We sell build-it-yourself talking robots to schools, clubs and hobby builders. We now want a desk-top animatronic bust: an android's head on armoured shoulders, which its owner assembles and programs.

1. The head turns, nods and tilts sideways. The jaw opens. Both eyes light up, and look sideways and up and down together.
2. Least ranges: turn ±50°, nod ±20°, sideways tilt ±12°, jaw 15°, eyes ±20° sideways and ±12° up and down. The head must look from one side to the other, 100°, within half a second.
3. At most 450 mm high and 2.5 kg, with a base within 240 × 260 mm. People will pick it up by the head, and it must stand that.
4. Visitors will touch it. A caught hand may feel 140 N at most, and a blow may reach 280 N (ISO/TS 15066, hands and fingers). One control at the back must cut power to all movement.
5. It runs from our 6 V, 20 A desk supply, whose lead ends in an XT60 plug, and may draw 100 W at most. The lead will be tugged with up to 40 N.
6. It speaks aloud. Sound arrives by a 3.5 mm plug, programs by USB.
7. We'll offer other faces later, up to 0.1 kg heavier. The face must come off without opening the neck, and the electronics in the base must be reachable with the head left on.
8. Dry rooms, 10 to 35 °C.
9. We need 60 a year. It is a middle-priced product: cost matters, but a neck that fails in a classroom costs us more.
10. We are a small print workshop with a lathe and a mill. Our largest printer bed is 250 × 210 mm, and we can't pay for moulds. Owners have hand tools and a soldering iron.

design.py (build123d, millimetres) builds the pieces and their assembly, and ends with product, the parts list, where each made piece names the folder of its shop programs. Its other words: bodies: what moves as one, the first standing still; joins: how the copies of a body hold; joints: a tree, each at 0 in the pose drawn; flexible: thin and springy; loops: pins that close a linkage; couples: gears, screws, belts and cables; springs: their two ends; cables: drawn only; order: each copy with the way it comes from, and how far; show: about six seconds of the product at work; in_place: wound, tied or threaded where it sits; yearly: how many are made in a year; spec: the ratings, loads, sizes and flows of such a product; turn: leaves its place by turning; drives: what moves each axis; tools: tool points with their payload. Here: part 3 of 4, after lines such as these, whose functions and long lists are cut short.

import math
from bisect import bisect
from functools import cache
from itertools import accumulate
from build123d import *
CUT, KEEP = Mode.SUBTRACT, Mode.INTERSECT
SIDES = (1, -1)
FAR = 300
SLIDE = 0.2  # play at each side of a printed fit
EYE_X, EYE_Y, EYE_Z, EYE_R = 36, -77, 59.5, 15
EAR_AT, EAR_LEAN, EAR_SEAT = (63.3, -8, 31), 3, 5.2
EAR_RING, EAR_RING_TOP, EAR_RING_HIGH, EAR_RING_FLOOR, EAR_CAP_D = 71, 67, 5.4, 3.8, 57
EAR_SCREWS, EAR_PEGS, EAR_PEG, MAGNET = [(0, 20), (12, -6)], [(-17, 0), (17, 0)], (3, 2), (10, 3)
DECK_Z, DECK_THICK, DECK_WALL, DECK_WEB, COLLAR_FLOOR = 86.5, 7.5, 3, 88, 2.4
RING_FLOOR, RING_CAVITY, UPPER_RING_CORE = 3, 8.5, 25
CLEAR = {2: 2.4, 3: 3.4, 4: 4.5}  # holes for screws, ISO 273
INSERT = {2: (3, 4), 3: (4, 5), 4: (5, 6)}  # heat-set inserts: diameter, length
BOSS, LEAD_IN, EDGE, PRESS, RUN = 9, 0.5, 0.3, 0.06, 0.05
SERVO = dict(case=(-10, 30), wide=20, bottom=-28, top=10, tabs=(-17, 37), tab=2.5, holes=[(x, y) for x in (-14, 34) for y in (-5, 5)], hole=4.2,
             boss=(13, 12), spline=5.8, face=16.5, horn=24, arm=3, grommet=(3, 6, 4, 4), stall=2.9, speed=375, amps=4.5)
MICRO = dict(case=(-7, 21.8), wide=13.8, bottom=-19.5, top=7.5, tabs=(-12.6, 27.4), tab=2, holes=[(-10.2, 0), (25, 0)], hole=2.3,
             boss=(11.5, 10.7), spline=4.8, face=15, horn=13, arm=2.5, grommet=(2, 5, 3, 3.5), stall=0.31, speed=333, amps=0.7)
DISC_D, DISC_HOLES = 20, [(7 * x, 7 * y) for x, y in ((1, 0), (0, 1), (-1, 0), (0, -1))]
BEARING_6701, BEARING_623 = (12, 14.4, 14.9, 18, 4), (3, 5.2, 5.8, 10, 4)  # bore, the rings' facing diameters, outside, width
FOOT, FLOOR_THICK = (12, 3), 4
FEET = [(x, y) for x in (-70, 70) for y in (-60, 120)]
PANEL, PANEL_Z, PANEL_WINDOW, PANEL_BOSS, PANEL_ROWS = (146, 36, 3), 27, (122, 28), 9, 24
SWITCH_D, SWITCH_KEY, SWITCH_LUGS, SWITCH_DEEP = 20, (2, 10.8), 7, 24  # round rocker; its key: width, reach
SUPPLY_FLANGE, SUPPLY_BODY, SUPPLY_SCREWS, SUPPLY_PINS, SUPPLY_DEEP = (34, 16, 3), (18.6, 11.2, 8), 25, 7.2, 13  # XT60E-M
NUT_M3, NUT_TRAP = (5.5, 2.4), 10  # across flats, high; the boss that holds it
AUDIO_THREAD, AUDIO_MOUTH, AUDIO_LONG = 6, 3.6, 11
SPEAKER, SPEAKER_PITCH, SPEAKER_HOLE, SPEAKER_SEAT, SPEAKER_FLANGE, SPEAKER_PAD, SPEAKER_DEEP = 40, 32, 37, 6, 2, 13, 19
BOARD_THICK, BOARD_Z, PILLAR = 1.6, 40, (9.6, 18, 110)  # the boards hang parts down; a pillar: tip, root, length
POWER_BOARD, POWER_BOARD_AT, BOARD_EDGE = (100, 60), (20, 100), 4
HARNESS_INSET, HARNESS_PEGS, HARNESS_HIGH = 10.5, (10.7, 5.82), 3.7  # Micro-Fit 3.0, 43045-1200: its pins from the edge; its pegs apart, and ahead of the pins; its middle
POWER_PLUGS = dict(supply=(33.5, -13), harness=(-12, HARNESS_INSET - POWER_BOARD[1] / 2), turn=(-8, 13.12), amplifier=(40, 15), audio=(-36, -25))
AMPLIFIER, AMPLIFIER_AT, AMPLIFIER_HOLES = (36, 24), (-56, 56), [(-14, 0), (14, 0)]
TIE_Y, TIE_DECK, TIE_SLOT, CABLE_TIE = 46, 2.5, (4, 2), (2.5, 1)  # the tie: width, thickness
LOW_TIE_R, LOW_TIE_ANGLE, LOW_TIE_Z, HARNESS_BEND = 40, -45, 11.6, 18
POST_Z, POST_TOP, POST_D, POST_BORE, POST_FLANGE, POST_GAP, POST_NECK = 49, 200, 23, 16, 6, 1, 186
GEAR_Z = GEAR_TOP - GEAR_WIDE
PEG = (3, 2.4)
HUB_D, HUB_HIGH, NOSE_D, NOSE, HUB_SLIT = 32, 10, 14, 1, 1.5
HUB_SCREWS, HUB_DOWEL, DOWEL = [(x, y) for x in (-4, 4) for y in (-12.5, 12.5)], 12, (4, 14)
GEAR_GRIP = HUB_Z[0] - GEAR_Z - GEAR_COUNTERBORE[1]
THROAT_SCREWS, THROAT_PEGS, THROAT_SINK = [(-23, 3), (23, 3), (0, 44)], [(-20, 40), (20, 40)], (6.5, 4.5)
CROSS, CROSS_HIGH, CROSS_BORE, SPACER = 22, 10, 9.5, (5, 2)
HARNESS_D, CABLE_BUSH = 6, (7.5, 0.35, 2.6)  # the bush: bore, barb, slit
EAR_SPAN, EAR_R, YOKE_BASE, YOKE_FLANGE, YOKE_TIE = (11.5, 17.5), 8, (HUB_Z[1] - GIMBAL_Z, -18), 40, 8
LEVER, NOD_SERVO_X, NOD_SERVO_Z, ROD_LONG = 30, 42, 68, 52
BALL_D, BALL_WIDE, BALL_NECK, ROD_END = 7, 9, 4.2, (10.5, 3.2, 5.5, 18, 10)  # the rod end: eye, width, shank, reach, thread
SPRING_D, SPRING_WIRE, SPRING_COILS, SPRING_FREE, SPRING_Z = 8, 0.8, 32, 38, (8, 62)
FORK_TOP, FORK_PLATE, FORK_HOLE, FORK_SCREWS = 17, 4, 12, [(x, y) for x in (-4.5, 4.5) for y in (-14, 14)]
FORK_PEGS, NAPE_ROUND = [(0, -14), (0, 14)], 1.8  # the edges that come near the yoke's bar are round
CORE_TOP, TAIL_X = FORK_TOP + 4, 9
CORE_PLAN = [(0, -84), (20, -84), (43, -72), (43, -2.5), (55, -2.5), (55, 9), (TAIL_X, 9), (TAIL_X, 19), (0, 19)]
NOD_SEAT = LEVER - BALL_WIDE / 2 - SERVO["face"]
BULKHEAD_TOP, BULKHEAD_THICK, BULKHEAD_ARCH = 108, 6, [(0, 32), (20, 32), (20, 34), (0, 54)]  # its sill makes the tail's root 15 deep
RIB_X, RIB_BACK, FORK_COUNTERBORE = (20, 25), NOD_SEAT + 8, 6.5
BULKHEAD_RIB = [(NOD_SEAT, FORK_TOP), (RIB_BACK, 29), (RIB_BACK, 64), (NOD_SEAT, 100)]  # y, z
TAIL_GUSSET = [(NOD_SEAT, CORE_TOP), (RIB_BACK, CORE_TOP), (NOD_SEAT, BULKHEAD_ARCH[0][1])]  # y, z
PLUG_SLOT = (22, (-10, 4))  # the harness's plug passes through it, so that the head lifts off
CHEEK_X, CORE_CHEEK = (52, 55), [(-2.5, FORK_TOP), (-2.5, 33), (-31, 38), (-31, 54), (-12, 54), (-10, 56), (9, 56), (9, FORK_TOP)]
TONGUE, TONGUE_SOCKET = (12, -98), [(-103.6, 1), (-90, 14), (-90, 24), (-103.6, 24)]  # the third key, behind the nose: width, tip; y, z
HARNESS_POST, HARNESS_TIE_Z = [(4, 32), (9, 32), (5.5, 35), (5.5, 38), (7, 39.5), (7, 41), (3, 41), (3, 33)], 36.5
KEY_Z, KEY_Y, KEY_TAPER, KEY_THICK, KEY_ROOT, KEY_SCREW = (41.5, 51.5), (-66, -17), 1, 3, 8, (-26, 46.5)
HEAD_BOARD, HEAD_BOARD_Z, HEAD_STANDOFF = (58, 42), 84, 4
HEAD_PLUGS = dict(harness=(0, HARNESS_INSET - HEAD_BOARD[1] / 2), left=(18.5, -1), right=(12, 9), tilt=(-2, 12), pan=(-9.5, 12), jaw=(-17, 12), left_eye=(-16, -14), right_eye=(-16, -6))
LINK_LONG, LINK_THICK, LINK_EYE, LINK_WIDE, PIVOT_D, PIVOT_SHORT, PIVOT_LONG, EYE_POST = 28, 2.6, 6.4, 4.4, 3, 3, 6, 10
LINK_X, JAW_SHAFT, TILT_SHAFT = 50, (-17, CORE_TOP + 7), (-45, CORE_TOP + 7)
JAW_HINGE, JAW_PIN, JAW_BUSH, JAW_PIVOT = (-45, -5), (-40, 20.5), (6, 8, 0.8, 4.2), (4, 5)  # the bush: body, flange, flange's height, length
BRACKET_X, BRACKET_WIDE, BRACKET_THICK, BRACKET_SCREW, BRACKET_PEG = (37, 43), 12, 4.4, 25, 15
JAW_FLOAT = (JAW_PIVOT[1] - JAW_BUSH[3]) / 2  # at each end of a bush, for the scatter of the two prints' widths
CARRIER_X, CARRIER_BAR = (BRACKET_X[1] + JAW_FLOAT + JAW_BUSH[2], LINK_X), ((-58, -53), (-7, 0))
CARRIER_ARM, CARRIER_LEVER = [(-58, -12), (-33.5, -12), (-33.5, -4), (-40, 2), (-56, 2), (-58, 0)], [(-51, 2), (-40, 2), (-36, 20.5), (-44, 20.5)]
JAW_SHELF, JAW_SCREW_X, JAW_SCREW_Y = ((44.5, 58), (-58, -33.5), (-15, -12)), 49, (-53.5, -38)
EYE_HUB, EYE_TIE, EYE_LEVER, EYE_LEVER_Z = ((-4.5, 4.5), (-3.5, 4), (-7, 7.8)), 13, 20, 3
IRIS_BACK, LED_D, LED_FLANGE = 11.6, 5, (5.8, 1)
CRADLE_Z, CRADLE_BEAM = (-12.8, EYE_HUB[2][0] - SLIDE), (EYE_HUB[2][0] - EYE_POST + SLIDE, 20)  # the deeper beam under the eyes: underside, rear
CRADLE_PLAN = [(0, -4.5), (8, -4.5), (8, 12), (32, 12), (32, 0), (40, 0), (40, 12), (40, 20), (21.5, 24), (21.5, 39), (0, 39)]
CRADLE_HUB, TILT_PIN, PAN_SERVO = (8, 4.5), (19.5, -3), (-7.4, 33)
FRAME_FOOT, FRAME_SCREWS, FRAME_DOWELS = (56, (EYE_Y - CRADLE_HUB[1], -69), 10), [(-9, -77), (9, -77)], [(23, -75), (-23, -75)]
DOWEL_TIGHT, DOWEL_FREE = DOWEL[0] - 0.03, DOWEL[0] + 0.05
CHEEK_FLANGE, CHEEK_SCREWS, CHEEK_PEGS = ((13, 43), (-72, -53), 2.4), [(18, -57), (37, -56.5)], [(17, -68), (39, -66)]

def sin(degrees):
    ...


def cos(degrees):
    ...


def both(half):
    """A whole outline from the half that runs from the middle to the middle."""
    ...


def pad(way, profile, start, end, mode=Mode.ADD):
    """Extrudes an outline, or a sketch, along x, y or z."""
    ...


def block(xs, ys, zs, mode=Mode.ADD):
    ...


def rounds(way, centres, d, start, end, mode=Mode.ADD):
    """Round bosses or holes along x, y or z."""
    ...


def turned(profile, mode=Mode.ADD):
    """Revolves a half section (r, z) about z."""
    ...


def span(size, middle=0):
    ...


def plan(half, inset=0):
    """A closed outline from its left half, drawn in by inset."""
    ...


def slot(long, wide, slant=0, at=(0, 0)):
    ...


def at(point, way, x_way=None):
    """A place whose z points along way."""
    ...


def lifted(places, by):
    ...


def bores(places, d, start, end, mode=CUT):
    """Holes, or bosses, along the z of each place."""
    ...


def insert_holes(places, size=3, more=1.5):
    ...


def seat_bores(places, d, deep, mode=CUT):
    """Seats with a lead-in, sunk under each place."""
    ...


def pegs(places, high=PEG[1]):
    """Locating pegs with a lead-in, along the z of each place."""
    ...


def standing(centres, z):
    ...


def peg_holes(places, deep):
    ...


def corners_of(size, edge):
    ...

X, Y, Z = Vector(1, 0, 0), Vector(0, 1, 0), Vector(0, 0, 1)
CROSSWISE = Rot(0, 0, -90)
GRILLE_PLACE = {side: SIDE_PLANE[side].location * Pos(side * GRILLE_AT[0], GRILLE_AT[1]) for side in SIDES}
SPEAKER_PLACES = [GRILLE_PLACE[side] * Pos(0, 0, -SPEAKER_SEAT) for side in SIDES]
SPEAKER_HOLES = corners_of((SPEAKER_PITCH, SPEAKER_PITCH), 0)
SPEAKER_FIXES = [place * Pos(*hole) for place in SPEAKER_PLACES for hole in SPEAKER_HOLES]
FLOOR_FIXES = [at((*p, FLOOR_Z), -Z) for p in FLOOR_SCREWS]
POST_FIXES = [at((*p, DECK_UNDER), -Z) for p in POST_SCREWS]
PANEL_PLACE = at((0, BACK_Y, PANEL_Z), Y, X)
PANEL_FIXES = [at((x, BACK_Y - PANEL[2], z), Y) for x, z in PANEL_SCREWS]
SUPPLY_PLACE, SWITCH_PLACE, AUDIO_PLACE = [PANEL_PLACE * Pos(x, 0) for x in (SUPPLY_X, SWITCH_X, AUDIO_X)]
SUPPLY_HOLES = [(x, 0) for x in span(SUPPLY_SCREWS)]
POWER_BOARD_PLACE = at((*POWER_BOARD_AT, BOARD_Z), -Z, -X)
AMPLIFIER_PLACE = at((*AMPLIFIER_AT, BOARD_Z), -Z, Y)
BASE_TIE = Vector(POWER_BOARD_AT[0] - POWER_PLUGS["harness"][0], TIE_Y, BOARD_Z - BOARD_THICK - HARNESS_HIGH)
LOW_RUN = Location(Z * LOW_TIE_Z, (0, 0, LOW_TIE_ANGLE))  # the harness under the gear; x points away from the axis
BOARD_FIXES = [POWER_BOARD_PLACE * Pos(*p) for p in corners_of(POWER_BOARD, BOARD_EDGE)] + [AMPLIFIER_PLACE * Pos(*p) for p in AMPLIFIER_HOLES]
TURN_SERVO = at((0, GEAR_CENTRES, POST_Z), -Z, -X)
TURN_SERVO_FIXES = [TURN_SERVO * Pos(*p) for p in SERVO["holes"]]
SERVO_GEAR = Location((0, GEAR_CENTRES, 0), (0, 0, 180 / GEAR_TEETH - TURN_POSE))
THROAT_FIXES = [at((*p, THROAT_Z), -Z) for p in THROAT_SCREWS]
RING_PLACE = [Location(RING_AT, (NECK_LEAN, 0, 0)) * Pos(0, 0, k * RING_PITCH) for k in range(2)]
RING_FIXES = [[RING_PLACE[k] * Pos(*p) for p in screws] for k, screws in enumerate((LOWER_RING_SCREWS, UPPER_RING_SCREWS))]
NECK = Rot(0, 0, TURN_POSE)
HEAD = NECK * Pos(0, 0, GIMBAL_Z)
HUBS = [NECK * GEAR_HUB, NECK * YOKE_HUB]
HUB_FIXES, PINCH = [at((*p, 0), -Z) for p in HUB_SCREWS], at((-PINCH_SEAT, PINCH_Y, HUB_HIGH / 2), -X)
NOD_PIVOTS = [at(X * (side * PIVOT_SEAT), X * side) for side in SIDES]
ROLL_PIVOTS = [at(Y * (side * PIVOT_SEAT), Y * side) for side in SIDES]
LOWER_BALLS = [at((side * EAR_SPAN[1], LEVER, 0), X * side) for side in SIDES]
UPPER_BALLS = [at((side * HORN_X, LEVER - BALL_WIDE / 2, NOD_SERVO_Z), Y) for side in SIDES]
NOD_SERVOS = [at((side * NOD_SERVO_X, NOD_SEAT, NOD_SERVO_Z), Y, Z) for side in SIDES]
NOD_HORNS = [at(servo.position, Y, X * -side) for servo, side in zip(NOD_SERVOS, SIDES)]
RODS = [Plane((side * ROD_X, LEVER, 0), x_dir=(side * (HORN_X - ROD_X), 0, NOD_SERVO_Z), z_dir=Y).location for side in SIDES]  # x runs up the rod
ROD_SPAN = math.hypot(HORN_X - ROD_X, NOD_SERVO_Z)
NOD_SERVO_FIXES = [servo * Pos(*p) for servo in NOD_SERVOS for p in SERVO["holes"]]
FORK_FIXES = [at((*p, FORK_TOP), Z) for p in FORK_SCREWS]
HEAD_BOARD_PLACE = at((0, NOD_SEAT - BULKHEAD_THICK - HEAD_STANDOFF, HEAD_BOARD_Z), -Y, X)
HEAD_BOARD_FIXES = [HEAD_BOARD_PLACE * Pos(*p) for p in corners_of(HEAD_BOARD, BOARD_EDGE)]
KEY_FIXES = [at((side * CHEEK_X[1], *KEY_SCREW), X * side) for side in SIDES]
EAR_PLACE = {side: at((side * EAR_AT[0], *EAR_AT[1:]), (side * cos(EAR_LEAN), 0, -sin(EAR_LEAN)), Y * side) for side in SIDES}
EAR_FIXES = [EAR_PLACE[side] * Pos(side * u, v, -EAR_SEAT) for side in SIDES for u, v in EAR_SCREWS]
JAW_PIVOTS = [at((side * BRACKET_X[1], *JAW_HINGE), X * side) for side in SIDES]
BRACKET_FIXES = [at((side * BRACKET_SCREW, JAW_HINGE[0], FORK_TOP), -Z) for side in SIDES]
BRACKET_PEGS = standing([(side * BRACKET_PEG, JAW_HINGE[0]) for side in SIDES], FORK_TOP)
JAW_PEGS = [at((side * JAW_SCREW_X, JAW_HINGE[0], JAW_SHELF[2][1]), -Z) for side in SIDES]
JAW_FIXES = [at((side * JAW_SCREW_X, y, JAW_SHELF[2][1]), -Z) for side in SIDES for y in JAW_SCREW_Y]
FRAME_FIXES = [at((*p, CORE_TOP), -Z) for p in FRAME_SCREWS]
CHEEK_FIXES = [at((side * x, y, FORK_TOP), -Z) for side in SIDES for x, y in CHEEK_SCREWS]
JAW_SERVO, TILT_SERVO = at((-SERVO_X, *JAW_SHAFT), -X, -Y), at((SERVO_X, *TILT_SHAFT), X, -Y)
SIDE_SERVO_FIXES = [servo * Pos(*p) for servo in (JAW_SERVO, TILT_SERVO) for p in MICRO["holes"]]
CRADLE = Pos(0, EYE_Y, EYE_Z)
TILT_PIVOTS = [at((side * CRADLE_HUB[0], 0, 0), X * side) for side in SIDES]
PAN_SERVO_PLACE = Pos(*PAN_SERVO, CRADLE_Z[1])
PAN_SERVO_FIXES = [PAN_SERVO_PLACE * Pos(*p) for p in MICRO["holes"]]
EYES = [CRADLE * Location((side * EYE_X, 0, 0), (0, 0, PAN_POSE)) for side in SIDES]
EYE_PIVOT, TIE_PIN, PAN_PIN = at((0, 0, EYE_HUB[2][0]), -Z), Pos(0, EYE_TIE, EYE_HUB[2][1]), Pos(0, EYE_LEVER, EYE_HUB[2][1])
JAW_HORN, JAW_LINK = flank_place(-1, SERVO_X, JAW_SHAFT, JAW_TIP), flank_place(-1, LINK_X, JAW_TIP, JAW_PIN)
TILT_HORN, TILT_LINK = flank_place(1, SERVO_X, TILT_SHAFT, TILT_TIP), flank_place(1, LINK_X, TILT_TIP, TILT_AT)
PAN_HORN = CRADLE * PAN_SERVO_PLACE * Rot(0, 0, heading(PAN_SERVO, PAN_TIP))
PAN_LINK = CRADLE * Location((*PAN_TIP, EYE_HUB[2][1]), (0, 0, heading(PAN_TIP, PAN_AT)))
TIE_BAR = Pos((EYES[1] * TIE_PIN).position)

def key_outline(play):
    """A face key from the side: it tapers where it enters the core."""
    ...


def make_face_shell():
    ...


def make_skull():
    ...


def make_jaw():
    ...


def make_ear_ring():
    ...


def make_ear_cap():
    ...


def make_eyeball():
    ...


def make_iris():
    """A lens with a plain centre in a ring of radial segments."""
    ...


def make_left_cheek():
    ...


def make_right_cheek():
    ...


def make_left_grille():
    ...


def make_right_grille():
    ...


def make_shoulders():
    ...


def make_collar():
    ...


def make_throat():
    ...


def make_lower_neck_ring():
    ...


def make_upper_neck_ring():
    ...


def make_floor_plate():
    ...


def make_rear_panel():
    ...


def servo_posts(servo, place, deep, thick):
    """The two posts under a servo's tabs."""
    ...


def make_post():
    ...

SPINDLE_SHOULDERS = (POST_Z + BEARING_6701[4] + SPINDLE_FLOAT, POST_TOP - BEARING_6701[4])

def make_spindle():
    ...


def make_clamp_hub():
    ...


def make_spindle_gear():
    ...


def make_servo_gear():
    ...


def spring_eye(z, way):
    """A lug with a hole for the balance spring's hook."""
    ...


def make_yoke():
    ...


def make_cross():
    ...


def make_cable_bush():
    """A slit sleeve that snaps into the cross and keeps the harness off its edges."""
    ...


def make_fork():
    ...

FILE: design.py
def make_head_core():
    front = NOD_SEAT - BULKHEAD_THICK
    with BuildPart() as core:
        pad("z", plan(CORE_PLAN), FORK_TOP, CORE_TOP)
        fillet(core.edges().filter_by(Axis.X).group_by(Axis.Y)[-1], NAPE_ROUND)
        pad("x", [(TONGUE[1], FORK_TOP + LEAD_IN), (TONGUE[1] + LEAD_IN, FORK_TOP), (0, FORK_TOP), (0, CORE_TOP), (TONGUE[1] + 3, CORE_TOP), (TONGUE[1], CORE_TOP - 1)], *span(TONGUE[0]))
        block(span(2 * CHEEK_X[1]), (front, NOD_SEAT), (FORK_TOP, BULKHEAD_TOP))
        pad("y", both(BULKHEAD_ARCH), front, NOD_SEAT, CUT)
        pad("x", TAIL_GUSSET, -TAIL_X, TAIL_X)
        rounds("z", [p for p in FORK_SCREWS if p[1] > NOD_SEAT], FORK_COUNTERBORE, CORE_TOP, TAIL_GUSSET[-1][1], CUT)
        for side in SIDES:
            pad("x", BULKHEAD_RIB, side * RIB_X[0], side * RIB_X[1])
            pad("x", CORE_CHEEK, side * CHEEK_X[0], side * CHEEK_X[1])
            with BuildPart():  # the keyway for the face
                block((side * CHEEK_X[1], side * (CHEEK_X[1] + KEY_THICK)), (CORE_CHEEK[2][0], KEY_Y[1] + 3), (KEY_Z[0] - 2.4, KEY_Z[1] + 2.4))
                pad("x", key_outline(SLIDE), -FAR, FAR, CUT)
            inner = NOD_SERVO_X - SERVO["wide"] / 2 - SLIDE  # each neck servo slides in from the side, with its lead
            block((side * inner, side * FAR), (front, NOD_SEAT), (NOD_SERVO_Z + SERVO["case"][0] - SLIDE, NOD_SERVO_Z + SERVO["case"][1] + SLIDE), CUT)
        bores(KEY_FIXES, BOSS, -7, -1, Mode.ADD)
        bores(EAR_FIXES, BOSS - 0.5, -6, 0, Mode.ADD)
        bores(HEAD_BOARD_FIXES, BOSS - 1.5, -HEAD_STANDOFF, 0, Mode.ADD)
        pad("x", [(NOD_SEAT, SPRING_Z[1] - 6), (LEVER - 8, SPRING_Z[1] + 4), (LEVER + 5, SPRING_Z[1] + 4), (LEVER + 5, SPRING_Z[1] + 9), (NOD_SEAT, SPRING_Z[1] + 18)], *span(3))
        spring_eye(SPRING_Z[1], 1)
        for servo in (JAW_SERVO, TILT_SERVO):
            servo_posts(dict(MICRO, wide=MICRO["wide"] + SLIDE), servo, 6, 6)
        block(span(PLUG_SLOT[0]), PLUG_SLOT[1], (FORK_TOP, BULKHEAD_ARCH[0][1]), CUT)
        pad("x", HARNESS_POST, *span(HARNESS_D))
        rounds("z", FRAME_DOWELS[:1], DOWEL_FREE, FORK_TOP, CORE_TOP, CUT)
        pad("z", slot(DOWEL[0] + 1, DOWEL[0] + SLIDE / 2, at=FRAME_DOWELS[1]), FORK_TOP, CORE_TOP, CUT)
        peg_holes(standing(FORK_PEGS, FORK_TOP), PEG[1] + 3 * SLIDE)
        peg_holes(standing([(side * x, y) for side in SIDES for x, y in CHEEK_PEGS], FORK_TOP) + BRACKET_PEGS, CORE_TOP - FORK_TOP)
        bores(FORK_FIXES + FRAME_FIXES, CLEAR[3], 0, CORE_TOP - FORK_TOP)
        bores(CHEEK_FIXES + BRACKET_FIXES, INSERT[3][0], FORK_TOP - CORE_TOP, 0)
        insert_holes(NOD_SERVO_FIXES + KEY_FIXES + EAR_FIXES, more=3.5)
        insert_holes(HEAD_BOARD_FIXES)
        insert_holes(SIDE_SERVO_FIXES, 2, 2)
    return core.part


def make_jaw_bracket():
    ys = span(BRACKET_WIDE, JAW_HINGE[0])
    with BuildPart() as bracket:
        block(span(2 * BRACKET_X[1]), ys, (FORK_TOP - BRACKET_THICK, FORK_TOP))
        for side in SIDES:
            (inner, outer), under_plate = [side * x for x in BRACKET_X], FORK_TOP - BRACKET_THICK
            pad("y", [(outer, JAW_HINGE[1]), (outer, under_plate), (inner - side * 5, under_plate), (inner, under_plate - 5), (inner, JAW_HINGE[1])], *ys)
            rounds("x", [JAW_HINGE], BRACKET_WIDE, inner, outer)
        pegs(BRACKET_PEGS)
        bores(BRACKET_FIXES, CLEAR[3], 0, BRACKET_THICK)
        insert_holes(JAW_PIVOTS)
    return bracket.part


def make_jaw_carrier():
    bush_seats = [at((side * CARRIER_X[0], *JAW_HINGE), X * -side) for side in SIDES]
    with BuildPart() as carrier:
        for side in SIDES:
            pad("x", CARRIER_ARM, *[side * x for x in CARRIER_X])
            block(span(BOSS, side * JAW_SCREW_X), JAW_SHELF[1], (JAW_SHELF[2][1], CARRIER_ARM[2][1]))
        block(span(2 * CARRIER_X[0]), *CARRIER_BAR)
        pad("x", CARRIER_LEVER, -CARRIER_X[1], -CARRIER_X[0])
        rounds("x", [JAW_PIN], 8, -CARRIER_X[1], -CARRIER_X[0])
        seat_bores(bush_seats, JAW_BUSH[0], BOSS)
        bores(JAW_PIVOTS, JAW_BUSH[1], JAW_PIVOT[1] - JAW_FLOAT, 2 * BOSS)
        pegs(JAW_PEGS)
        insert_holes(JAW_FIXES)
        insert_holes([JAW_LINK * Pos(LINK_LONG, 0)], 2, 2)
    return carrier.part


def make_jaw_bush():
    d, flange, high, long = JAW_BUSH
    bore, r = JAW_PIVOT[0] / 2, (d + PRESS) / 2
    with BuildPart() as bush:
        turned([(bore, 0), (flange / 2, 0), (flange / 2, high), (r, high), (r, long - EDGE), (r - EDGE, long), (bore, long)])
    return bush.part


def flat_link(long):
    with BuildPart() as link:
        block((0, long), span(LINK_WIDE), (SLIDE, SLIDE + LINK_THICK))
        rounds("z", [(0, 0), (long, 0)], LINK_EYE, SLIDE, SLIDE + LINK_THICK)
        rounds("z", [(0, 0), (long, 0)], PIVOT_D, 0, PIVOT_SHORT, CUT)
    return link.part


def make_link():
    return flat_link(LINK_LONG)


def make_tie_bar():
    return flat_link(2 * EYE_X)


def make_eye_frame():
    wide, ys, high = FRAME_FOOT
    inner, outer, r = CRADLE_HUB[0] + SLIDE, CRADLE_HUB[0] + PIVOT_LONG - SLIDE, CRADLE_HUB[1]
    with BuildPart() as frame:
        block(span(wide), ys, (CORE_TOP, CORE_TOP + high))
        for side in SIDES:
            pad("x", [(ys[0], CORE_TOP), (ys[1], CORE_TOP), (ys[1], CORE_TOP + high), (EYE_Y + r, EYE_Z - 18), (EYE_Y + r, EYE_Z), (EYE_Y - r, EYE_Z)], side * inner, side * outer)
            rounds("x", [(EYE_Y, EYE_Z)], 2 * r, side * inner, side * outer)
        rounds("x", [(EYE_Y, EYE_Z)], PIVOT_D, -FAR, FAR, CUT)
        seat_bores([at((*p, CORE_TOP), -Z) for p in FRAME_DOWELS], DOWEL_TIGHT, high)
        insert_holes(FRAME_FIXES, more=2)
    return frame.part


def make_eye_cradle():
    (half, r), (u, w) = CRADLE_HUB, TILT_PIN
    eyes, beam = [(side * EYE_X, 0) for side in SIDES], (CRADLE_BEAM[0], CRADLE_Z[1])
    with BuildPart() as cradle:
        pad("z", plan(CRADLE_PLAN), *beam)
        block(span(FAR), (CRADLE_BEAM[1], FAR), (beam[0], CRADLE_Z[0]), CUT)
        rounds("z", eyes, 8, *beam)
        block(span(2 * half), span(2 * r), (CRADLE_Z[0], 0))
        rounds("x", [(0, 0)], 2 * r, -half, half)
        block((EYE_X, LINK_X), (u - 6, u + 0.5), CRADLE_Z)
        block((LINK_X - 6, LINK_X), span(8, u), (CRADLE_Z[0], w))
        rounds("x", [TILT_PIN], 8, LINK_X - 6, LINK_X)
        block((PAN_SERVO[0] + MICRO["case"][0] - SLIDE, PAN_SERVO[0] + MICRO["case"][1] + SLIDE), span(MICRO["wide"] + 2 * SLIDE, PAN_SERVO[1]), CRADLE_Z, CUT)
        rounds("z", eyes, PIVOT_D, *beam, CUT)
        insert_holes(TILT_PIVOTS + PAN_SERVO_FIXES + [at((LINK_X, *TILT_PIN), X)], 2, 2)
    return cradle.part


def make_eye_hub():
    xs, (front, back), (_, top) = EYE_HUB
    with BuildPart() as hub:
        block(*EYE_HUB)
        block(span(7), (back, EYE_LEVER), (EYE_LEVER_Z, top))
        rounds("z", [(0, EYE_LEVER)], 7, EYE_LEVER_Z, top)
        rounds("y", [(0, 0)], LED_FLANGE[0] + SLIDE, front, front + LED_FLANGE[1], CUT)
        rounds("y", [(0, 0)], 4, front, back, CUT)
        insert_holes([TIE_PIN, PAN_PIN, EYE_PIVOT], 2, 2)
    return hub.part


def bare_board(size, harness):
    (x, y), (apart, ahead) = harness, HARNESS_PEGS
    with BuildPart() as board:
        block(span(size[0]), span(size[1]), (0, BOARD_THICK))
        rounds("z", corners_of(size, BOARD_EDGE), 3.2, 0, BOARD_THICK, CUT)
        rounds("z", [(u, y - ahead) for u in span(apart, x)], 3, 0, BOARD_THICK, CUT)
    return board.part


def make_power_board():
    with BuildPart() as board:
        add(bare_board(POWER_BOARD, POWER_PLUGS["harness"]))
        rounds("z", [(POWER_PLUGS["supply"][0], y) for y in span(SUPPLY_PINS, POWER_PLUGS["supply"][1])], 2.7, 0, BOARD_THICK, CUT)
    return board.part


def make_head_board():
    return bare_board(HEAD_BOARD, HEAD_PLUGS["harness"])


def make_balance_spring():
    with BuildPart() as spring:
        rounds("z", [(0, 0)], SPRING_D, 0, SPRING_Z[1] - SPRING_Z[0])
        rounds("z", [(0, 0)], SPRING_D - 2 * SPRING_WIRE, 0, FAR, CUT)
    return spring.part


# Bought parts
def socket(across_flats, top, deep):
    with BuildSketch(Plane.XY.offset(top)) as hexagon:
        RegularPolygon(across_flats / 2, 6, major_radius=False)
    extrude(hexagon.sketch, amount=-deep, mode=CUT)


def shank(d, long):
    return [(0, -long), (0.38 * d, -long), (d / 2, 0.12 * d - long)]


@cache
def make_cap_screw(d, long):
    """ISO 4762"""
    head, key = {2: (3.8, 1.5), 3: (5.5, 2.5), 4: (7, 3)}[d]
    with BuildPart() as screw:
        turned([*shank(d, long), (d / 2, 0), (head / 2, 0), (head / 2, 0.9 * d), (head / 2 - 0.08 * d, d), (0, d)])
        socket(key, d, 0.55 * d)
    return screw.part


@cache
def make_button_screw(d, long):
    """ISO 7380"""
    head, high, key = {3: (5.7, 1.65, 2), 4: (7.6, 2.2, 2.5)}[d]
    with BuildPart() as screw:
        with BuildSketch(Plane.XZ):
            with BuildLine():
                Polyline((0.22 * head, high), (0, high), *shank(d, long), (d / 2, 0), (head / 2, 0), (head / 2, 0.15 * high))
                RadiusArc((head / 2, 0.15 * high), (0.22 * head, high), -0.6 * head)
            make_face()
        revolve(axis=Axis.Z)
        socket(key, high, 0.6 * high)
    return screw.part


@cache
def make_countersunk_screw(long):
    """ISO 10642 M3"""
    with BuildPart() as screw:
        turned([*shank(3, long), (1.5, -1.86), (3.36, 0), (0, 0)])
        socket(2, 0, 1.3)
    return screw.part


def make_dowel():
    """ISO 2338"""
    with BuildPart() as dowel:
        rounds("z", [(0, 0)], DOWEL[0], 0, DOWEL[1])
        chamfer(dowel.edges().filter_by(GeomType.CIRCLE), EDGE)
    return dowel.part


@cache
def make_shoulder_screw(thread, d, long):
    """Its shoulder stands on z = 0."""
    with BuildPart() as screw:
        turned([*shank(thread, thread + 1), (thread / 2, 0), ((d - RUN) / 2, 0), ((d - RUN) / 2, long), (d / 2 + 1, long), (d / 2 + 1, long + 1.7), (d / 2 + 0.7, long + 2), (0, long + 2)])
        socket(2, long + 2, 1.4)
    return screw.part


@cache
def make_sleeve(bore, d, start, end):
    """Inserts, spacers and the rings of bearings."""
    with BuildPart() as sleeve:
        turned([(bore / 2, start), (d / 2, start), (d / 2, end), (bore / 2, end)])
    return sleeve.part


def make_insert(size, long=None):
    return make_sleeve(size, INSERT[size][0], -(long or INSERT[size][1]), 0)


def make_inner_ring(bearing):
    return make_sleeve(*bearing[:2], 0, bearing[4])


def make_outer_ring(bearing):
    return make_sleeve(*bearing[2:4], 0, bearing[4])


def make_puck(d, start, end):
    """Magnets, feet and threaded rods."""
    with BuildPart() as puck:
        rounds("z", [(0, 0)], d, start, end)
    return puck.part


def lead_exit(servo):
    proud, _, _, up = servo["grommet"]
    return Vector(servo["case"][0] - proud, 0, servo["bottom"] + up)


def make_servo_case(servo):
    (tip, _, z), (_, wide, high, _) = lead_exit(servo), servo["grommet"]
    with BuildPart() as case:
        block(servo["case"], span(servo["wide"]), (servo["bottom"], servo["top"]))
        fillet(case.edges().filter_by(Axis.Z), 1)
        chamfer(case.edges().group_by(Axis.Z)[-1], 0.6)
        block(servo["tabs"], span(servo["wide"] - 2), (0, servo["tab"]))
        block((tip, servo["case"][0]), span(wide), span(high, z))
        rounds("z", [(0, 0)], servo["boss"][0], servo["top"], servo["boss"][1])
        rounds("z", [(0, 0)], servo["spline"] + 0.1, servo["top"] - 4, servo["boss"][1], CUT)
        rounds("z", servo["holes"], servo["hole"], 0, servo["tab"], CUT)
    return case.part


def make_servo_output(servo, disc_horn=False):
    """The splined shaft with its aluminium horn and centre screw."""
    face, thread = servo["face"], 3 if servo is SERVO else 2
    with BuildPart() as output:
        rounds("z", [(0, 0)], servo["spline"], servo["top"] - 3.9, face)
        rounds("z", [(0, 0)], servo["spline"] + 3.2, servo["boss"][1] + 0.4, face)
        if disc_horn:
            rounds("z", [(0, 0)], DISC_D, face - servo["arm"], face)
        else:
            pad("z", [(0, -thread - 1), (servo["horn"], -thread - 0.3), (servo["horn"], thread + 0.3), (0, thread + 1)], face - servo["arm"], face)
            rounds("z", [(servo["horn"], 0)], 2 * thread + 0.6, face - servo["arm"], face)
        rounds("z", DISC_HOLES if disc_horn else [(servo["horn"], 0)], thread, face - servo["arm"], face, CUT)
        rounds("z", [(0, 0)], 1.8 * thread, face, face + 1.4)
        socket(thread - 0.5, face + 1.4, 1.2)
    return output.part


def make_link_ball():
    with BuildPart() as ball:
        with Locations((0, 0, BALL_WIDE / 2)):
            Sphere(BALL_D / 2)
        turned([(0, 0), (2.7, 0), (BALL_NECK / 2, 1), (BALL_NECK / 2, BALL_WIDE - 1), (2.7, BALL_WIDE), (0, BALL_WIDE)])
        rounds("z", [(0, 0)], 3.1, 0, BALL_WIDE, CUT)
    return ball.part


def make_rod_end():
    """Its eye lies about z, its shank along x."""
    eye, wide, d, reach, thread = ROD_END
    with BuildPart() as end:
        Cylinder(eye / 2, wide)
        block((0, reach - thread - 1), span(d - 1), span(wide))
        rounds("x", [(0, 0)], d, reach - thread - 2, reach)
        rounds("x", [(0, 0)], 3, reach - thread - 1, reach, CUT)
        Sphere(BALL_D / 2 + 0.04, mode=CUT)
    return end.part


def make_led():
    with BuildPart() as led:
        rounds("z", [(0, 0)], LED_FLANGE[0], 0, LED_FLANGE[1])
        rounds("z", [(0, 0)], LED_D, 0, 8.6)
        fillet(led.edges().group_by(Axis.Z)[-1], LED_D / 2 - 0.15)
        block(span(3), span(0.5), (-4, 0))
    return led.part


def make_speaker():
    with BuildPart() as speaker:
        block(span(SPEAKER), span(SPEAKER), (0, SPEAKER_FLANGE))
        fillet(speaker.edges().filter_by(Axis.Z), 4)
        turned([(0, 0), (18, 0), (18, -3), (12, -9), (12, -SPEAKER_DEEP), (0, -SPEAKER_DEEP)])
        turned([(0, -1), (5, -3), (16.5, SPEAKER_FLANGE), (0, SPEAKER_FLANGE)], CUT)
        rounds("z", SPEAKER_HOLES, CLEAR[3], 0, SPEAKER_FLANGE, CUT)
    return speaker.part


def make_amplifier():
    with BuildPart() as module:
        block(span(AMPLIFIER[0]), span(AMPLIFIER[1]), (0, BOARD_THICK))
        block(span(10), span(4), (BOARD_THICK, BOARD_THICK + 1.6))
        for side in SIDES:
            block(span(16), (side * 6, side * 11.5), (BOARD_THICK, BOARD_THICK + 7))
        rounds("z", AMPLIFIER_HOLES, 3.2, 0, BOARD_THICK, CUT)
    return module.part


def make_supply_socket():
    """XT60E-M: two cut corners key the plug."""
    (long, wide, thick), pins = SUPPLY_FLANGE, [(x, 0) for x in span(SUPPLY_PINS)]
    with BuildPart() as inlet:
        block(span(long), span(wide), (0, thick))
        fillet(inlet.edges().filter_by(Axis.Z), 5)
        block(span(SUPPLY_BODY[0]), span(SUPPLY_BODY[1]), (-SUPPLY_BODY[2], 0))
        pad("z", [(7.9, -4.2), (7.9, 4.2), (-5.2, 4.2), (-7.9, 1.5), (-7.9, -1.5), (-5.2, -4.2)], thick - 8, thick, CUT)
        rounds("z", pins, 3.5, -SUPPLY_DEEP, thick - 1)
        rounds("z", SUPPLY_HOLES, CLEAR[3], 0, thick, CUT)
    return inlet.part


def make_audio_jack():
    thread, mouth, long = AUDIO_THREAD, AUDIO_MOUTH, AUDIO_LONG
    with BuildPart() as jack:
        turned([(0, -8), (mouth / 2, -8), (mouth / 2, 1.5), (thread / 2 + 1, 1.5), (thread / 2 + 1, 0), (thread / 2, 0), (thread / 2, -long), (0, -long)])
        block(span(thread - 2), span(0.8), (-long - 4, -long))
    return jack.part


def make_nut(thread, across_flats, high):
    with BuildPart() as nut:
        with BuildSketch():
            RegularPolygon(across_flats / 2, 6, major_radius=False)
            Circle(thread / 2, mode=CUT)
        extrude(amount=high)
    return nut.part


def make_lock_nut():
    """ISO 10511 M3"""
    with BuildPart() as nut:
        add(make_nut(3, *NUT_M3))
        turned([(1.5, 2.4), (2.6, 2.4), (2.2, 4), (1.5, 4)])
    return nut.part


def make_cable_tie():
    """Drawn tight round the harness, which runs along z, and a deck on its -y side."""
    (wide, thick), r, deck = CABLE_TIE, HARNESS_D / 2, TIE_DECK
    with BuildPart() as tie:
        for more, mode in ((thick, Mode.ADD), (0, CUT)):
            rounds("z", [(0, 0)], 2 * (r + more), *span(wide), mode)
            block(span(2 * (r + more)), (-r - deck - more, 0), span(wide), mode)
    return tie.part

def make_switch():
    """A round rocker with a key and two snap barbs."""
    r, behind = SWITCH_D / 2, -PANEL[2] - SLIDE / 2
    with BuildPart() as switch:
        turned([(0, -16), (r - 0.1, -16), (r - 0.1, 0), (r + 1.5, 0), (r + 1.5, 1.2), (r + 0.7, 2), (0, 2)])
        with BuildPart():
            pad("y", [(-8, 2), (8, 2), (8, 5), (0, 3), (-8, 2.2)], -8, 8)
            rounds("z", [(0, 0)], 16, 0, 6, KEEP)
        block((0, SWITCH_KEY[1]), span(SWITCH_KEY[0]), (-8, 0))
        pad("x", both([(0, behind), (r + 0.6, behind), (r - 0.5, -8), (0, -8)]), *span(3))
        for x in span(SWITCH_LUGS):
            block(span(0.8, x), span(6.3), (-SWITCH_DEEP, -16))
    return switch.part


# Small standard parts: for each kind, where its copies sit. Inserts are listed by the piece that they are set into.
BEARING_WIDE, CORE_FLOOR = BEARING_623[4], CORE_TOP - FORK_TOP
PIVOTS = {"nod": NOD_PIVOTS, "roll": ROLL_PIVOTS}


def on(frame, places, lift=0):
    return [frame * place for place in lifted(places, lift)]


LINK_PINS = {name: on(HEAD, [place, place * Pos(LINK_LONG, 0)]) for name, place in (("jaw", JAW_LINK), ("tilt", TILT_LINK), ("pan", PAN_LINK))}
EYE_PLACES = on(HEAD, EYES)
SMALL = {
    "Insert M4": {"Shoulders-1": POST_FIXES},
    "Insert M3": {"Shoulders-1": FLOOR_FIXES + BOARD_FIXES + PANEL_FIXES + SPEAKER_FIXES, "Post-1": TURN_SERVO_FIXES, "Throat-1": THROAT_FIXES + RING_FIXES[0],
                  "Lower neck ring-1": RING_FIXES[1], "Fork-1": on(HEAD, FORK_FIXES), "Head core-1": on(HEAD, NOD_SERVO_FIXES + KEY_FIXES + EAR_FIXES + HEAD_BOARD_FIXES),
                  "Jaw bracket-1": on(HEAD, JAW_PIVOTS), "Jaw carrier-1": on(HEAD, JAW_FIXES), "Eye frame-1": on(HEAD, FRAME_FIXES)},
    "Short insert M3": {"Head core-1": on(HEAD, CHEEK_FIXES + BRACKET_FIXES)},
    "Insert M2": {"Head core-1": on(HEAD, SIDE_SERVO_FIXES), "Jaw carrier-1": LINK_PINS["jaw"][1:], "Eye cradle-1": on(HEAD * CRADLE, TILT_PIVOTS + PAN_SERVO_FIXES) + LINK_PINS["tilt"][1:],
                  "Eye hub-1": on(EYE_PLACES[0], [EYE_PIVOT, TIE_PIN]), "Eye hub-2": on(EYE_PLACES[1], [EYE_PIVOT, TIE_PIN, PAN_PIN])},
    "Button screw M4x12": {"post": lifted(POST_FIXES, POST_FLANGE)},
    "Button screw M3x6": {"speakers": lifted(SPEAKER_FIXES, SPEAKER_FLANGE), "boards": lifted(BOARD_FIXES, BOARD_THICK),
                          "head board": on(HEAD, HEAD_BOARD_FIXES, BOARD_THICK), "cheeks": on(HEAD, CHEEK_FIXES, CHEEK_FLANGE[2])},
    "Button screw M3x8": {"floor": lifted(FLOOR_FIXES, FLOOR_THICK), "turn servo": lifted(TURN_SERVO_FIXES, SERVO["tab"]), "lower ring": lifted(RING_FIXES[0], RING_FLOOR),
                          "upper ring": lifted(RING_FIXES[1], RING_FLOOR), "neck servos": on(HEAD, NOD_SERVO_FIXES, SERVO["tab"]), "fork": on(HEAD, FORK_FIXES, CORE_FLOOR),
                          "eye frame": on(HEAD, FRAME_FIXES, CORE_FLOOR), "jaw": on(HEAD, JAW_FIXES, JAW_SHELF[2][1] - JAW_SHELF[2][0]),
                          "bracket": on(HEAD, BRACKET_FIXES, BRACKET_THICK), "panel": lifted(PANEL_FIXES, PANEL[2])},
    "Supply socket nut": {"supply": on(SUPPLY_PLACE, [at((*hole, -PANEL[2]), -Z, Y) for hole in SUPPLY_HOLES])},
    "Button screw M3x12": {"yoke": on(HUBS[1], HUB_FIXES, YOKE_BASE[1] - YOKE_BASE[0]), "supply": on(SUPPLY_PLACE, standing(SUPPLY_HOLES, SUPPLY_FLANGE[2]))},
    "Cap screw M3x20": {"spindle gear": on(HUBS[0], HUB_FIXES, GEAR_GRIP)},
    "Cap screw M4x16": {f"hub {n}": [hub * PINCH] for n, hub in enumerate(HUBS, 1)},
    "Dowel": {**{f"hub {n}": [hub * at((HUB_DOWEL, 0, HUB_HIGH), -Z)] for n, hub in enumerate(HUBS, 1)},
              "eye frame": [HEAD * at((*p, CORE_TOP + FRAME_FOOT[2]), -Z) for p in FRAME_DOWELS]},
    "Cap screw M3x12": {"throat": lifted(THROAT_FIXES, COLLAR_FLOOR + DECK_THICK - THROAT_SINK[1]), **{name: on(HEAD, places, BEARING_WIDE) for name, places in PIVOTS.items()},
                        **{name: on(HEAD, [place], BALL_WIDE) for name, place in zip(("left arm", "right arm"), UPPER_BALLS)}},
    "Cap screw M3x14": {"gear": [SERVO_GEAR * at((*hole, GEAR_Z), -Z) for hole in DISC_HOLES]},
    "Cap screw M3x60": {"levers": on(HEAD, LOWER_BALLS[:1], BALL_WIDE)},
    "Lever nut": {"levers": on(HEAD, LOWER_BALLS[1:], BALL_WIDE)},
    "Cap screw M2x6": {"side servos": on(HEAD, SIDE_SERVO_FIXES, MICRO["tab"]), "pan servo": on(HEAD * CRADLE, PAN_SERVO_FIXES, MICRO["tab"])},
    "Countersunk screw M3x8": {"face": on(HEAD, KEY_FIXES, KEY_THICK)},
    "Countersunk screw M3x16": {"ears": on(HEAD, EAR_FIXES, EAR_SEAT + EAR_RING_FLOOR)},
    "Jaw pivot": {"jaw": on(HEAD, JAW_PIVOTS)},
    "Tilt pivot": {"tilt": on(HEAD * CRADLE, TILT_PIVOTS)},
    "Eye pivot": {"left": [EYE_PLACES[0] * EYE_PIVOT], "right": [EYE_PLACES[1] * EYE_PIVOT]},
    "Link pin": {**{f"{name} {end}": [place] for name, places in LINK_PINS.items() for end, place in zip(("arm", "lever"), places)},
                 "left": [EYE_PLACES[0] * TIE_PIN], "right": [EYE_PLACES[1] * TIE_PIN]},
    "Spacer": {name: on(HEAD, places) for name, places in PIVOTS.items()},
    "Gimbal bearing inner": {name: on(HEAD, places) for name, places in PIVOTS.items()},
    "Gimbal bearing outer": {name: on(HEAD, places) for name, places in PIVOTS.items()}}
TURN_BEARINGS = [Pos(0, 0, POST_Z), Pos(0, 0, SPINDLE_SHOULDERS[1])]
EAR_SEATS = [HEAD * EAR_PLACE[side] for side in SIDES]
ROD_ENDS = [HEAD * rod * end for rod in RODS for end in (Rot(90, 0, 0), at(X * ROD_SPAN, Z, -X))]
CABLE_TIES = [at(BASE_TIE, -Y, -X), HEAD * at(Z * HARNESS_TIE_Z, Z, -X), LOW_RUN * at(X * LOW_TIE_R, -X, Y)]
ROD_START = ROD_END[3] - ROD_END[4]
LAMP = at((0, EYE_HUB[1][0] + LED_FLANGE[1], 0), -Y, X)


def seated(kind):
    return [place for places in SMALL[kind].values() for place in places]


if __name__ == "__main__":
    link, servo, micro, micro_arm, neck_arm = make_link(), make_servo_case(SERVO), make_servo_case(MICRO), make_servo_output(MICRO), make_servo_output(SERVO)
    ear_ring, ear_cap, eyeball, iris, eye_hub, bush, hub = make_ear_ring(), make_ear_cap(), make_eyeball(), make_iris(), make_eye_hub(), make_jaw_bush(), make_clamp_hub()
    assembly = Compound(children=[
        CROSSWISE * make_floor_plate(),  # Floor plate-1
        *[Pos(*foot, FOOT[1]) * make_puck(FOOT[0], -FOOT[1], 0) for foot in FEET],  # Foot
        CROSSWISE * make_shoulders(),  # Shoulders-1
        Location() * make_collar(),  # Collar-1
        Location() * make_throat(),  # Throat-1
        RING_PLACE[0] * make_lower_neck_ring(),  # Lower neck ring-1
        RING_PLACE[1] * make_upper_neck_ring(),  # Upper neck ring-1
        GRILLE_PLACE[1] * make_left_grille(),  # Left grille-1
        GRILLE_PLACE[-1] * make_right_grille(),  # Right grille-1
        *[place * make_speaker() for place in SPEAKER_PLACES],  # Speaker
        PANEL_PLACE * make_rear_panel(),  # Rear panel-1
        SUPPLY_PLACE * make_supply_socket(),  # Supply socket-1
        *[place * make_nut(3, *NUT_M3) for place in seated("Supply socket nut")],  # Supply socket nut
        AUDIO_PLACE * make_audio_jack(),  # Audio jack-1
        AUDIO_PLACE * Pos(0, 0, -PANEL[2]) * make_nut(AUDIO_THREAD, 8, -2),  # Audio jack nut-1
        SWITCH_PLACE * make_switch(),  # Power switch-1
        POWER_BOARD_PLACE * make_power_board(),  # Power board-1
        AMPLIFIER_PLACE * make_amplifier(),  # Amplifier-1
        Location() * make_post(),  # Post-1
        *[place * servo for place in [TURN_SERVO] + on(HEAD, NOD_SERVOS)],  # Neck servo
        SERVO_GEAR * at(Z * POST_Z, -Z, X) * make_servo_output(SERVO, True),  # Neck servo disc-1
        SERVO_GEAR * make_servo_gear(),  # Servo gear-1
        NECK * make_spindle_gear(),  # Spindle gear-1
        NECK * make_spindle(),  # Spindle-1
        *[place * hub for place in HUBS],  # Clamp hub
        *[place * make_dowel() for place in seated("Dowel")],  # Dowel
        *[place * make_inner_ring(BEARING_6701) for place in TURN_BEARINGS],  # Turn bearing inner
        *[place * make_outer_ring(BEARING_6701) for place in TURN_BEARINGS],  # Turn bearing outer
        HEAD * make_yoke(),  # Yoke-1
        HEAD * make_cross(),  # Cross-1
        HEAD * Rot(0, 0, 45) * make_cable_bush(),  # Cable bush-1
        HEAD * make_fork(),  # Fork-1
        *[place * make_sleeve(3.1, SPACER[0], -SPACER[1], 0) for place in seated("Spacer")],  # Spacer
        *[place * make_inner_ring(BEARING_623) for place in seated("Gimbal bearing inner")],  # Gimbal bearing inner
        *[place * make_outer_ring(BEARING_623) for place in seated("Gimbal bearing outer")],  # Gimbal bearing outer
        *[HEAD * place * neck_arm for place in NOD_HORNS],  # Neck servo arm
        *[HEAD * place * make_link_ball() for pair in zip(LOWER_BALLS, UPPER_BALLS) for place in pair],  # Link ball
        *[place * make_rod_end() for place in ROD_ENDS],  # Rod end
        *[place * at(X * ROD_END[3], X) * make_nut(3, *NUT_M3) for place in ROD_ENDS],  # Lock nut
        *[HEAD * rod * at(X * ((ROD_SPAN + ROD_LONG) / 2), X) * make_puck(3, -ROD_LONG, 0) for rod in RODS],  # Neck rod
        HEAD * Pos(0, LEVER, SPRING_Z[0]) * make_balance_spring(),  # Balance spring-1
        HEAD * make_head_core(),  # Head core-1
        HEAD * HEAD_BOARD_PLACE * make_head_board(),  # Head board-1
        *[HEAD * place * micro for place in (JAW_SERVO, TILT_SERVO, CRADLE * PAN_SERVO_PLACE)],  # Micro servo
        *[HEAD * place * micro_arm for place in (JAW_HORN, TILT_HORN, PAN_HORN)],  # Micro servo arm
        *[HEAD * place * link for place in (JAW_LINK, TILT_LINK, PAN_LINK)],  # Link
        *[place * bush for place in on(HEAD, JAW_PIVOTS, JAW_FLOAT)],  # Jaw bush
        HEAD * make_jaw_bracket(),  # Jaw bracket-1
        HEAD * make_jaw_carrier(),  # Jaw carrier-1
        HEAD * make_jaw(),  # Jaw-1
        HEAD * make_left_cheek(),  # Left cheek-1
        HEAD * make_right_cheek(),  # Right cheek-1
        HEAD * make_eye_frame(),  # Eye frame-1
        HEAD * CRADLE * make_eye_cradle(),  # Eye cradle-1
        HEAD * TIE_BAR * make_tie_bar(),  # Tie bar-1
        *[place * eye_hub for place in EYE_PLACES],  # Eye hub
        *[place * LAMP * make_led() for place in EYE_PLACES],  # Eye LED
        *[place * eyeball for place in EYE_PLACES],  # Eyeball
        *[place * Rot(90, 0, 0) * iris for place in EYE_PLACES],  # Iris
        HEAD * make_face_shell(),  # Face-1
        HEAD * make_skull(),  # Skull-1
        *[place * ear_ring for place in EAR_SEATS],  # Ear ring
        *[place * ear_cap for place in lifted(EAR_SEATS, EAR_RING_FLOOR)],  # Ear cap
        *[place * Pos(0, 0, EAR_RING_FLOOR + z) * make_puck(MAGNET[0], 0, MAGNET[1]) for place in EAR_SEATS for z in (-MAGNET[1], 0)],  # Magnet
        *[place * make_insert(4) for place in seated("Insert M4")],  # Insert M4
        *[place * make_insert(3) for place in seated("Insert M3")],  # Insert M3
        *[place * make_insert(3, CORE_FLOOR) for place in seated("Short insert M3")],  # Short insert M3
        *[place * make_insert(2) for place in seated("Insert M2")],  # Insert M2
        *[place * make_button_screw(4, 12) for place in seated("Button screw M4x12")],  # Button screw M4x12
        *[place * make_button_screw(3, 6) for place in seated("Button screw M3x6")],  # Button screw M3x6
        *[place * make_button_screw(3, 8) for place in seated("Button screw M3x8")],  # Button screw M3x8
        *[place * make_button_screw(3, 12) for place in seated("Button screw M3x12")],  # Button screw M3x12
        *[place * make_cap_screw(4, 16) for place in seated("Cap screw M4x16")],  # Cap screw M4x16
        *[place * make_cap_screw(3, 12) for place in seated("Cap screw M3x12")],  # Cap screw M3x12
        *[place * make_cap_screw(3, 14) for place in seated("Cap screw M3x14")],  # Cap screw M3x14
        *[place * make_cap_screw(3, 20) for place in seated("Cap screw M3x20")],  # Cap screw M3x20
        *[place * make_cap_screw(3, 60) for place in seated("Cap screw M3x60")],  # Cap screw M3x60
        *[place * make_lock_nut() for place in seated("Lever nut")],  # Lever nut
        *[place * make_cable_tie() for place in CABLE_TIES],  # Cable tie
        *[place * make_cap_screw(2, 6) for place in seated("Cap screw M2x6")],  # Cap screw M2x6
        *[place * make_countersunk_screw(8) for place in seated("Countersunk screw M3x8")],  # Countersunk screw M3x8
        *[place * make_countersunk_screw(16) for place in seated("Countersunk screw M3x16")],  # Countersunk screw M3x16
        *[place * make_shoulder_screw(3, *JAW_PIVOT) for place in seated("Jaw pivot")],  # Jaw pivot
        *[place * make_shoulder_screw(2, PIVOT_D, PIVOT_LONG) for place in seated("Tilt pivot")],  # Tilt pivot
        *[place * make_shoulder_screw(2, PIVOT_D, EYE_POST) for place in seated("Eye pivot")],  # Eye pivot
        *[place * make_shoulder_screw(2, PIVOT_D, PIVOT_SHORT) for place in seated("Link pin")],  # Link pin
    ])


def xyz(vector):
    return [round(v, 4) for v in Vector(vector)]


def point(frame, *where):
    return xyz((frame * Pos(*where)).position)


def way(frame, direction=Z):
    return xyz((frame * Pos(direction)).position - frame.position)


def copies(name, *numbers):
    return [f"{name}-{n}" for n in numbers]


def listed(kind, *wheres):
    """The names and places of the small parts of one kind that sit there."""
    every = [(where, place) for where, places in SMALL[kind].items() for place in places]
    return [(f"{kind}-{k}", place) for k, (where, place) in enumerate(every, 1) if where in wheres]


def small(kind, *wheres):
    return [name for name, _ in listed(kind, *wheres)]


INSERT_KINDS = [kind for kind in SMALL if "nsert" in kind]


def with_inserts(*hosts):
    return [*hosts, *[name for kind in INSERT_KINDS for name in small(kind, *hosts)]]


def put(names, direction=None, travel=60):
    names = [names] if isinstance(names, str) else names
    return {"put": names} if direction is None else {"put": names, "from": xyz(direction), "travel": travel}


def drive_in(kind, *wheres, travel=18):
    """One step for each direction from which these small parts come."""
    steps = {}
    for name, place in listed(kind, *wheres):
        steps.setdefault(tuple(way(place)), []).append(name)
    return [put(names, direction, travel) for direction, names in steps.items()]


def prepared(host):
    """A print, and its inserts melted in."""
    return [put(host), *[step for kind in INSERT_KINDS for step in drive_in(kind, host, travel=7)]]


def group(name, steps, direction, travel):
    return [{"group": name, "steps": steps}, put("@" + name, direction, travel)]


def gimbal_steps(name):
    bearings = [put([inner, outer], way(place), 10) for (inner, place), outer in zip(listed("Gimbal bearing inner", name), small("Gimbal bearing outer", name))]
    return [*drive_in("Spacer", name, travel=10), *bearings, *drive_in("Cap screw M3x12", name)]


def eye_steps(n):
    ahead = way(EYE_PLACES[n - 1], -Y)
    steps = [*prepared(f"Eye hub-{n}"), put(f"Eye LED-{n}", ahead, 12), put(f"Eyeball-{n}", ahead, 20), put(f"Iris-{n}", ahead, 10)]
    return group(f"eye {n}", steps, Z, 30)


def rod_steps(n):
    lower, upper, up = 2 * n - 1, 2 * n, way(HEAD * RODS[n - 1], X)
    steps = [put([f"Rod end-{lower}", f"Link ball-{lower}"]), put(f"Neck rod-{n}", up, 15), put(f"Lock nut-{lower}", up, 50),
             put(f"Lock nut-{upper}", up, 15), put([f"Rod end-{upper}", f"Link ball-{upper}"], up, 15)]
    return group(f"rod {n}", steps, BACK, 40)


def hub_steps(n):
    """A clamp hub is pushed up to its bearing, and its pinch screw tightened to 2 Nm."""
    return [*group(f"hub {n}", [put(f"Clamp hub-{n}"), *drive_in("Dowel", f"hub {n}")], way(HUBS[n - 1], -Z), 30), *drive_in("Cap screw M4x16", f"hub {n}", travel=28)]


def ear_steps(n):
    out = way(EAR_SEATS[n - 1])
    return group(f"ear cap {n}", [put(f"Ear cap-{n}"), put(f"Magnet-{2 * n}", -Vector(out), 8)], out, 15)


def hinge(name, parent, child, place, direction=Z, limits=None):
    return {"name": name, "type": "hinge", "on": parent, "moves": child, "at": point(place, 0, 0, 0), "axis": way(place, direction), **({"range": list(limits)} if limits else {})}


def pin_loop(first, second, place):
    return {"between": [first, second], "at": point(place, 0, 0, 0), "axis": way(place)}


def made(name, material, finish, **more):
    return {name: {"folder": name.lower().replace(" ", "_"), "material": material, "finish": finish, **more}}


def bought(name, finish, material, grams, *threads):
    return {"bought": name, "finish": finish, "material": material, "grams": grams, **({"threads": list(threads)} if threads else {})}


def thread(male, d, start, end, pitch=None):
    return {"male": male, "d": d, "pitch": pitch or {2: 0.4, 3: 0.5}[d], "from": list(start), "to": list(end)}


def horn_threads(servo, d, holes):
    return [thread(False, d, (*hole, servo["face"]), (*hole, servo["face"] - servo["arm"])) for hole in holes]


def shoulder_screw(size, d, long, grams):
    return bought(f"shoulder screw M{size}, shoulder {d} x {long}, with locking patch", "stainless steel", "stainless steel 304", grams, thread(True, size, (0, 0, 0), (0, 0, -size - 1)))


def drive(joint, case, output, servo, ratio, **more):
    """A servo is rated at a third of its stall torque. ratio: the least that its links give, over the joint's range."""
    return {"joint": joint, "by": [case, output], "rated": round(servo["stall"] * ratio / 3, 2), "peak": round(servo["stall"] * ratio, 2), "speed": round(servo["speed"] / ratio), "brake": False, **more}


def station(body, frame, where, direction, step=(0, 0, 0)):
    """A point on a cable's way; step leads from one core to the next."""
    return body, frame, Vector(where), Vector(direction).normalized(), Vector(step)


def lead(d, colours, *stations):
    """Cores that run side by side."""
    middle = (len(colours) - 1) / 2
    return [{"d": d, "finish": f"{colour} plastic", "through": [[body, point(frame, *(where + step * (k - middle))), way(frame, to)] for body, frame, where, to, step in stations]}
            for k, colour in enumerate(colours)]


LEFT, BACK = Vector(way(HEAD, X)), Vector(way(HEAD, Y))
BASE, HEAD_BOARD_FRAME, CRADLE_FRAME = Location(), HEAD * HEAD_BOARD_PLACE, HEAD * CRADLE
STANDARD_SERVO, MICRO_SERVO = "standard servo 40 x 20 x 38, 6 V, 2.9 Nm", "micro servo 28.8 x 13.8 x 30.2, 6 V, 0.31 Nm"
BALL_LINK, TURN_BEARING = "ball link M3, ball 7", "ball bearing 6701-2RS, 12 x 18 x 4"
DARK, GREY, LIGHT, BLUE_GREY, INNER = "#595a56 plastic", "#636665 plastic", "#7c8082 plastic", "#8890b0 plastic", "#3a3c3e plastic"
RED, BLACK, TWO_CORES, SERVO_CORES = ["red"], ["black"], ["red", "black"], ["orange", "red", "brown"]
PLUG_HIGH, SERVO_PITCH, SMALL_PITCH, MICRO_FIT_PITCH = BOARD_THICK + 8, 2.54, 2, 3


def power_plug(name, direction=Z, step=(0, 0, 0)):
    return station("base", POWER_BOARD_PLACE, (*POWER_PLUGS[name], PLUG_HIGH), direction, step)


def inlet_pin(side):
    return station("base", POWER_BOARD_PLACE, Vector(*POWER_PLUGS["supply"], BOARD_THICK + 4) + Vector(15, side * SUPPLY_PINS / 2), -X)


def harness_plug(body, board, plug, direction):
    return station(body, board, (plug[0], plug[1] - HARNESS_INSET + 2, BOARD_THICK + HARNESS_HIGH), direction)


def lug(place, x, deep, direction=-Z):
    return station("base", place, (x, 0, -deep), direction)


def amplifier_plug(x, y, direction, step=(0, 0, 0)):
    return station("base", AMPLIFIER_PLACE, (x, y, BOARD_THICK + 7), direction, step)


def speaker_lugs(n, step):
    return station("base", SPEAKER_PLACES[n], (0, 0, -SPEAKER_DEEP), Z, step)


def head_plug(name, step):
    return station("head", HEAD_BOARD_FRAME, (*HEAD_PLUGS[name], PLUG_HIGH), Z, step)


def grommet(body, place, servo, step):
    return station(body, place, lead_exit(servo), X, step)


def in_base(*place):
    return station("base", BASE, *place)


def loop_to_tie():
    """The harness swings round, level, to the low tie."""
    r = HARNESS_BEND + 2
    return [station("base", LOW_RUN, (LOW_TIE_R + 5 + r * sin(a), r - r * cos(a), 0), (-cos(a), -sin(a), 0)) for a in (135, 90, 45, 0)]


def bend_into_bore():
    r = HARNESS_BEND
    return [station("base", LOW_RUN, (r - r * sin(a), 0, r - r * cos(a)), (-cos(a), 0, sin(a))) for a in (0, 45, 90)]


def in_head(*place):
    return station("head", HEAD, *place)


product = {
    "name": "Animatronic robot head bust",
    "yearly": 60,
    "pieces": {
        **made("Shoulders", "PLA", DARK), **made("Collar", "PLA", DARK), **made("Throat", "PLA", DARK), **made("Lower neck ring", "PLA", DARK), **made("Upper neck ring", "PLA", DARK),
        **made("Floor plate", "PLA", DARK), **made("Rear panel", "PLA", DARK), **made("Left grille", "resin", BLUE_GREY), **made("Right grille", "resin", BLUE_GREY),
        **made("Face", "PLA", GREY), **made("Skull", "PLA", GREY), **made("Jaw", "PLA", LIGHT), **made("Left cheek", "PLA", GREY), **made("Right cheek", "PLA", GREY),
        **made("Ear ring", "PLA", GREY), **made("Ear cap", "resin", BLUE_GREY), **made("Eyeball", "resin", "#979db4 plastic"), **made("Iris", "resin", "#19cfff plastic"),
        **made("Post", "PETG", INNER), **made("Servo gear", "PETG", INNER), **made("Spindle gear", "PETG", INNER), **made("Yoke", "PETG", INNER),
        **made("Fork", "PETG", INNER), **made("Head core", "PETG", INNER), **made("Jaw bracket", "PETG", INNER), **made("Jaw carrier", "PETG", INNER), **made("Link", "PETG", INNER), **made("Tie bar", "PETG", INNER),
        **made("Eye frame", "PETG", INNER), **made("Eye cradle", "PETG", INNER), **made("Eye hub", "PETG", INNER), **made("Cable bush", "PETG", INNER),
        **made("Spindle", "aluminium 6061-T6", "aluminium"), **made("Cross", "aluminium 6061-T6", "aluminium"), **made("Jaw bush", "brass C360", "brass"),
        **made("Clamp hub", "aluminium 6061-T6", "aluminium"), **made("Balance spring", "stainless steel 304", "stainless steel"), **made("Power board", "FR4", "green plastic"), **made("Head board", "FR4", "green plastic"),
        "Neck servo": bought(STANDARD_SERVO, "black plastic", "PA6-GF30", 64),
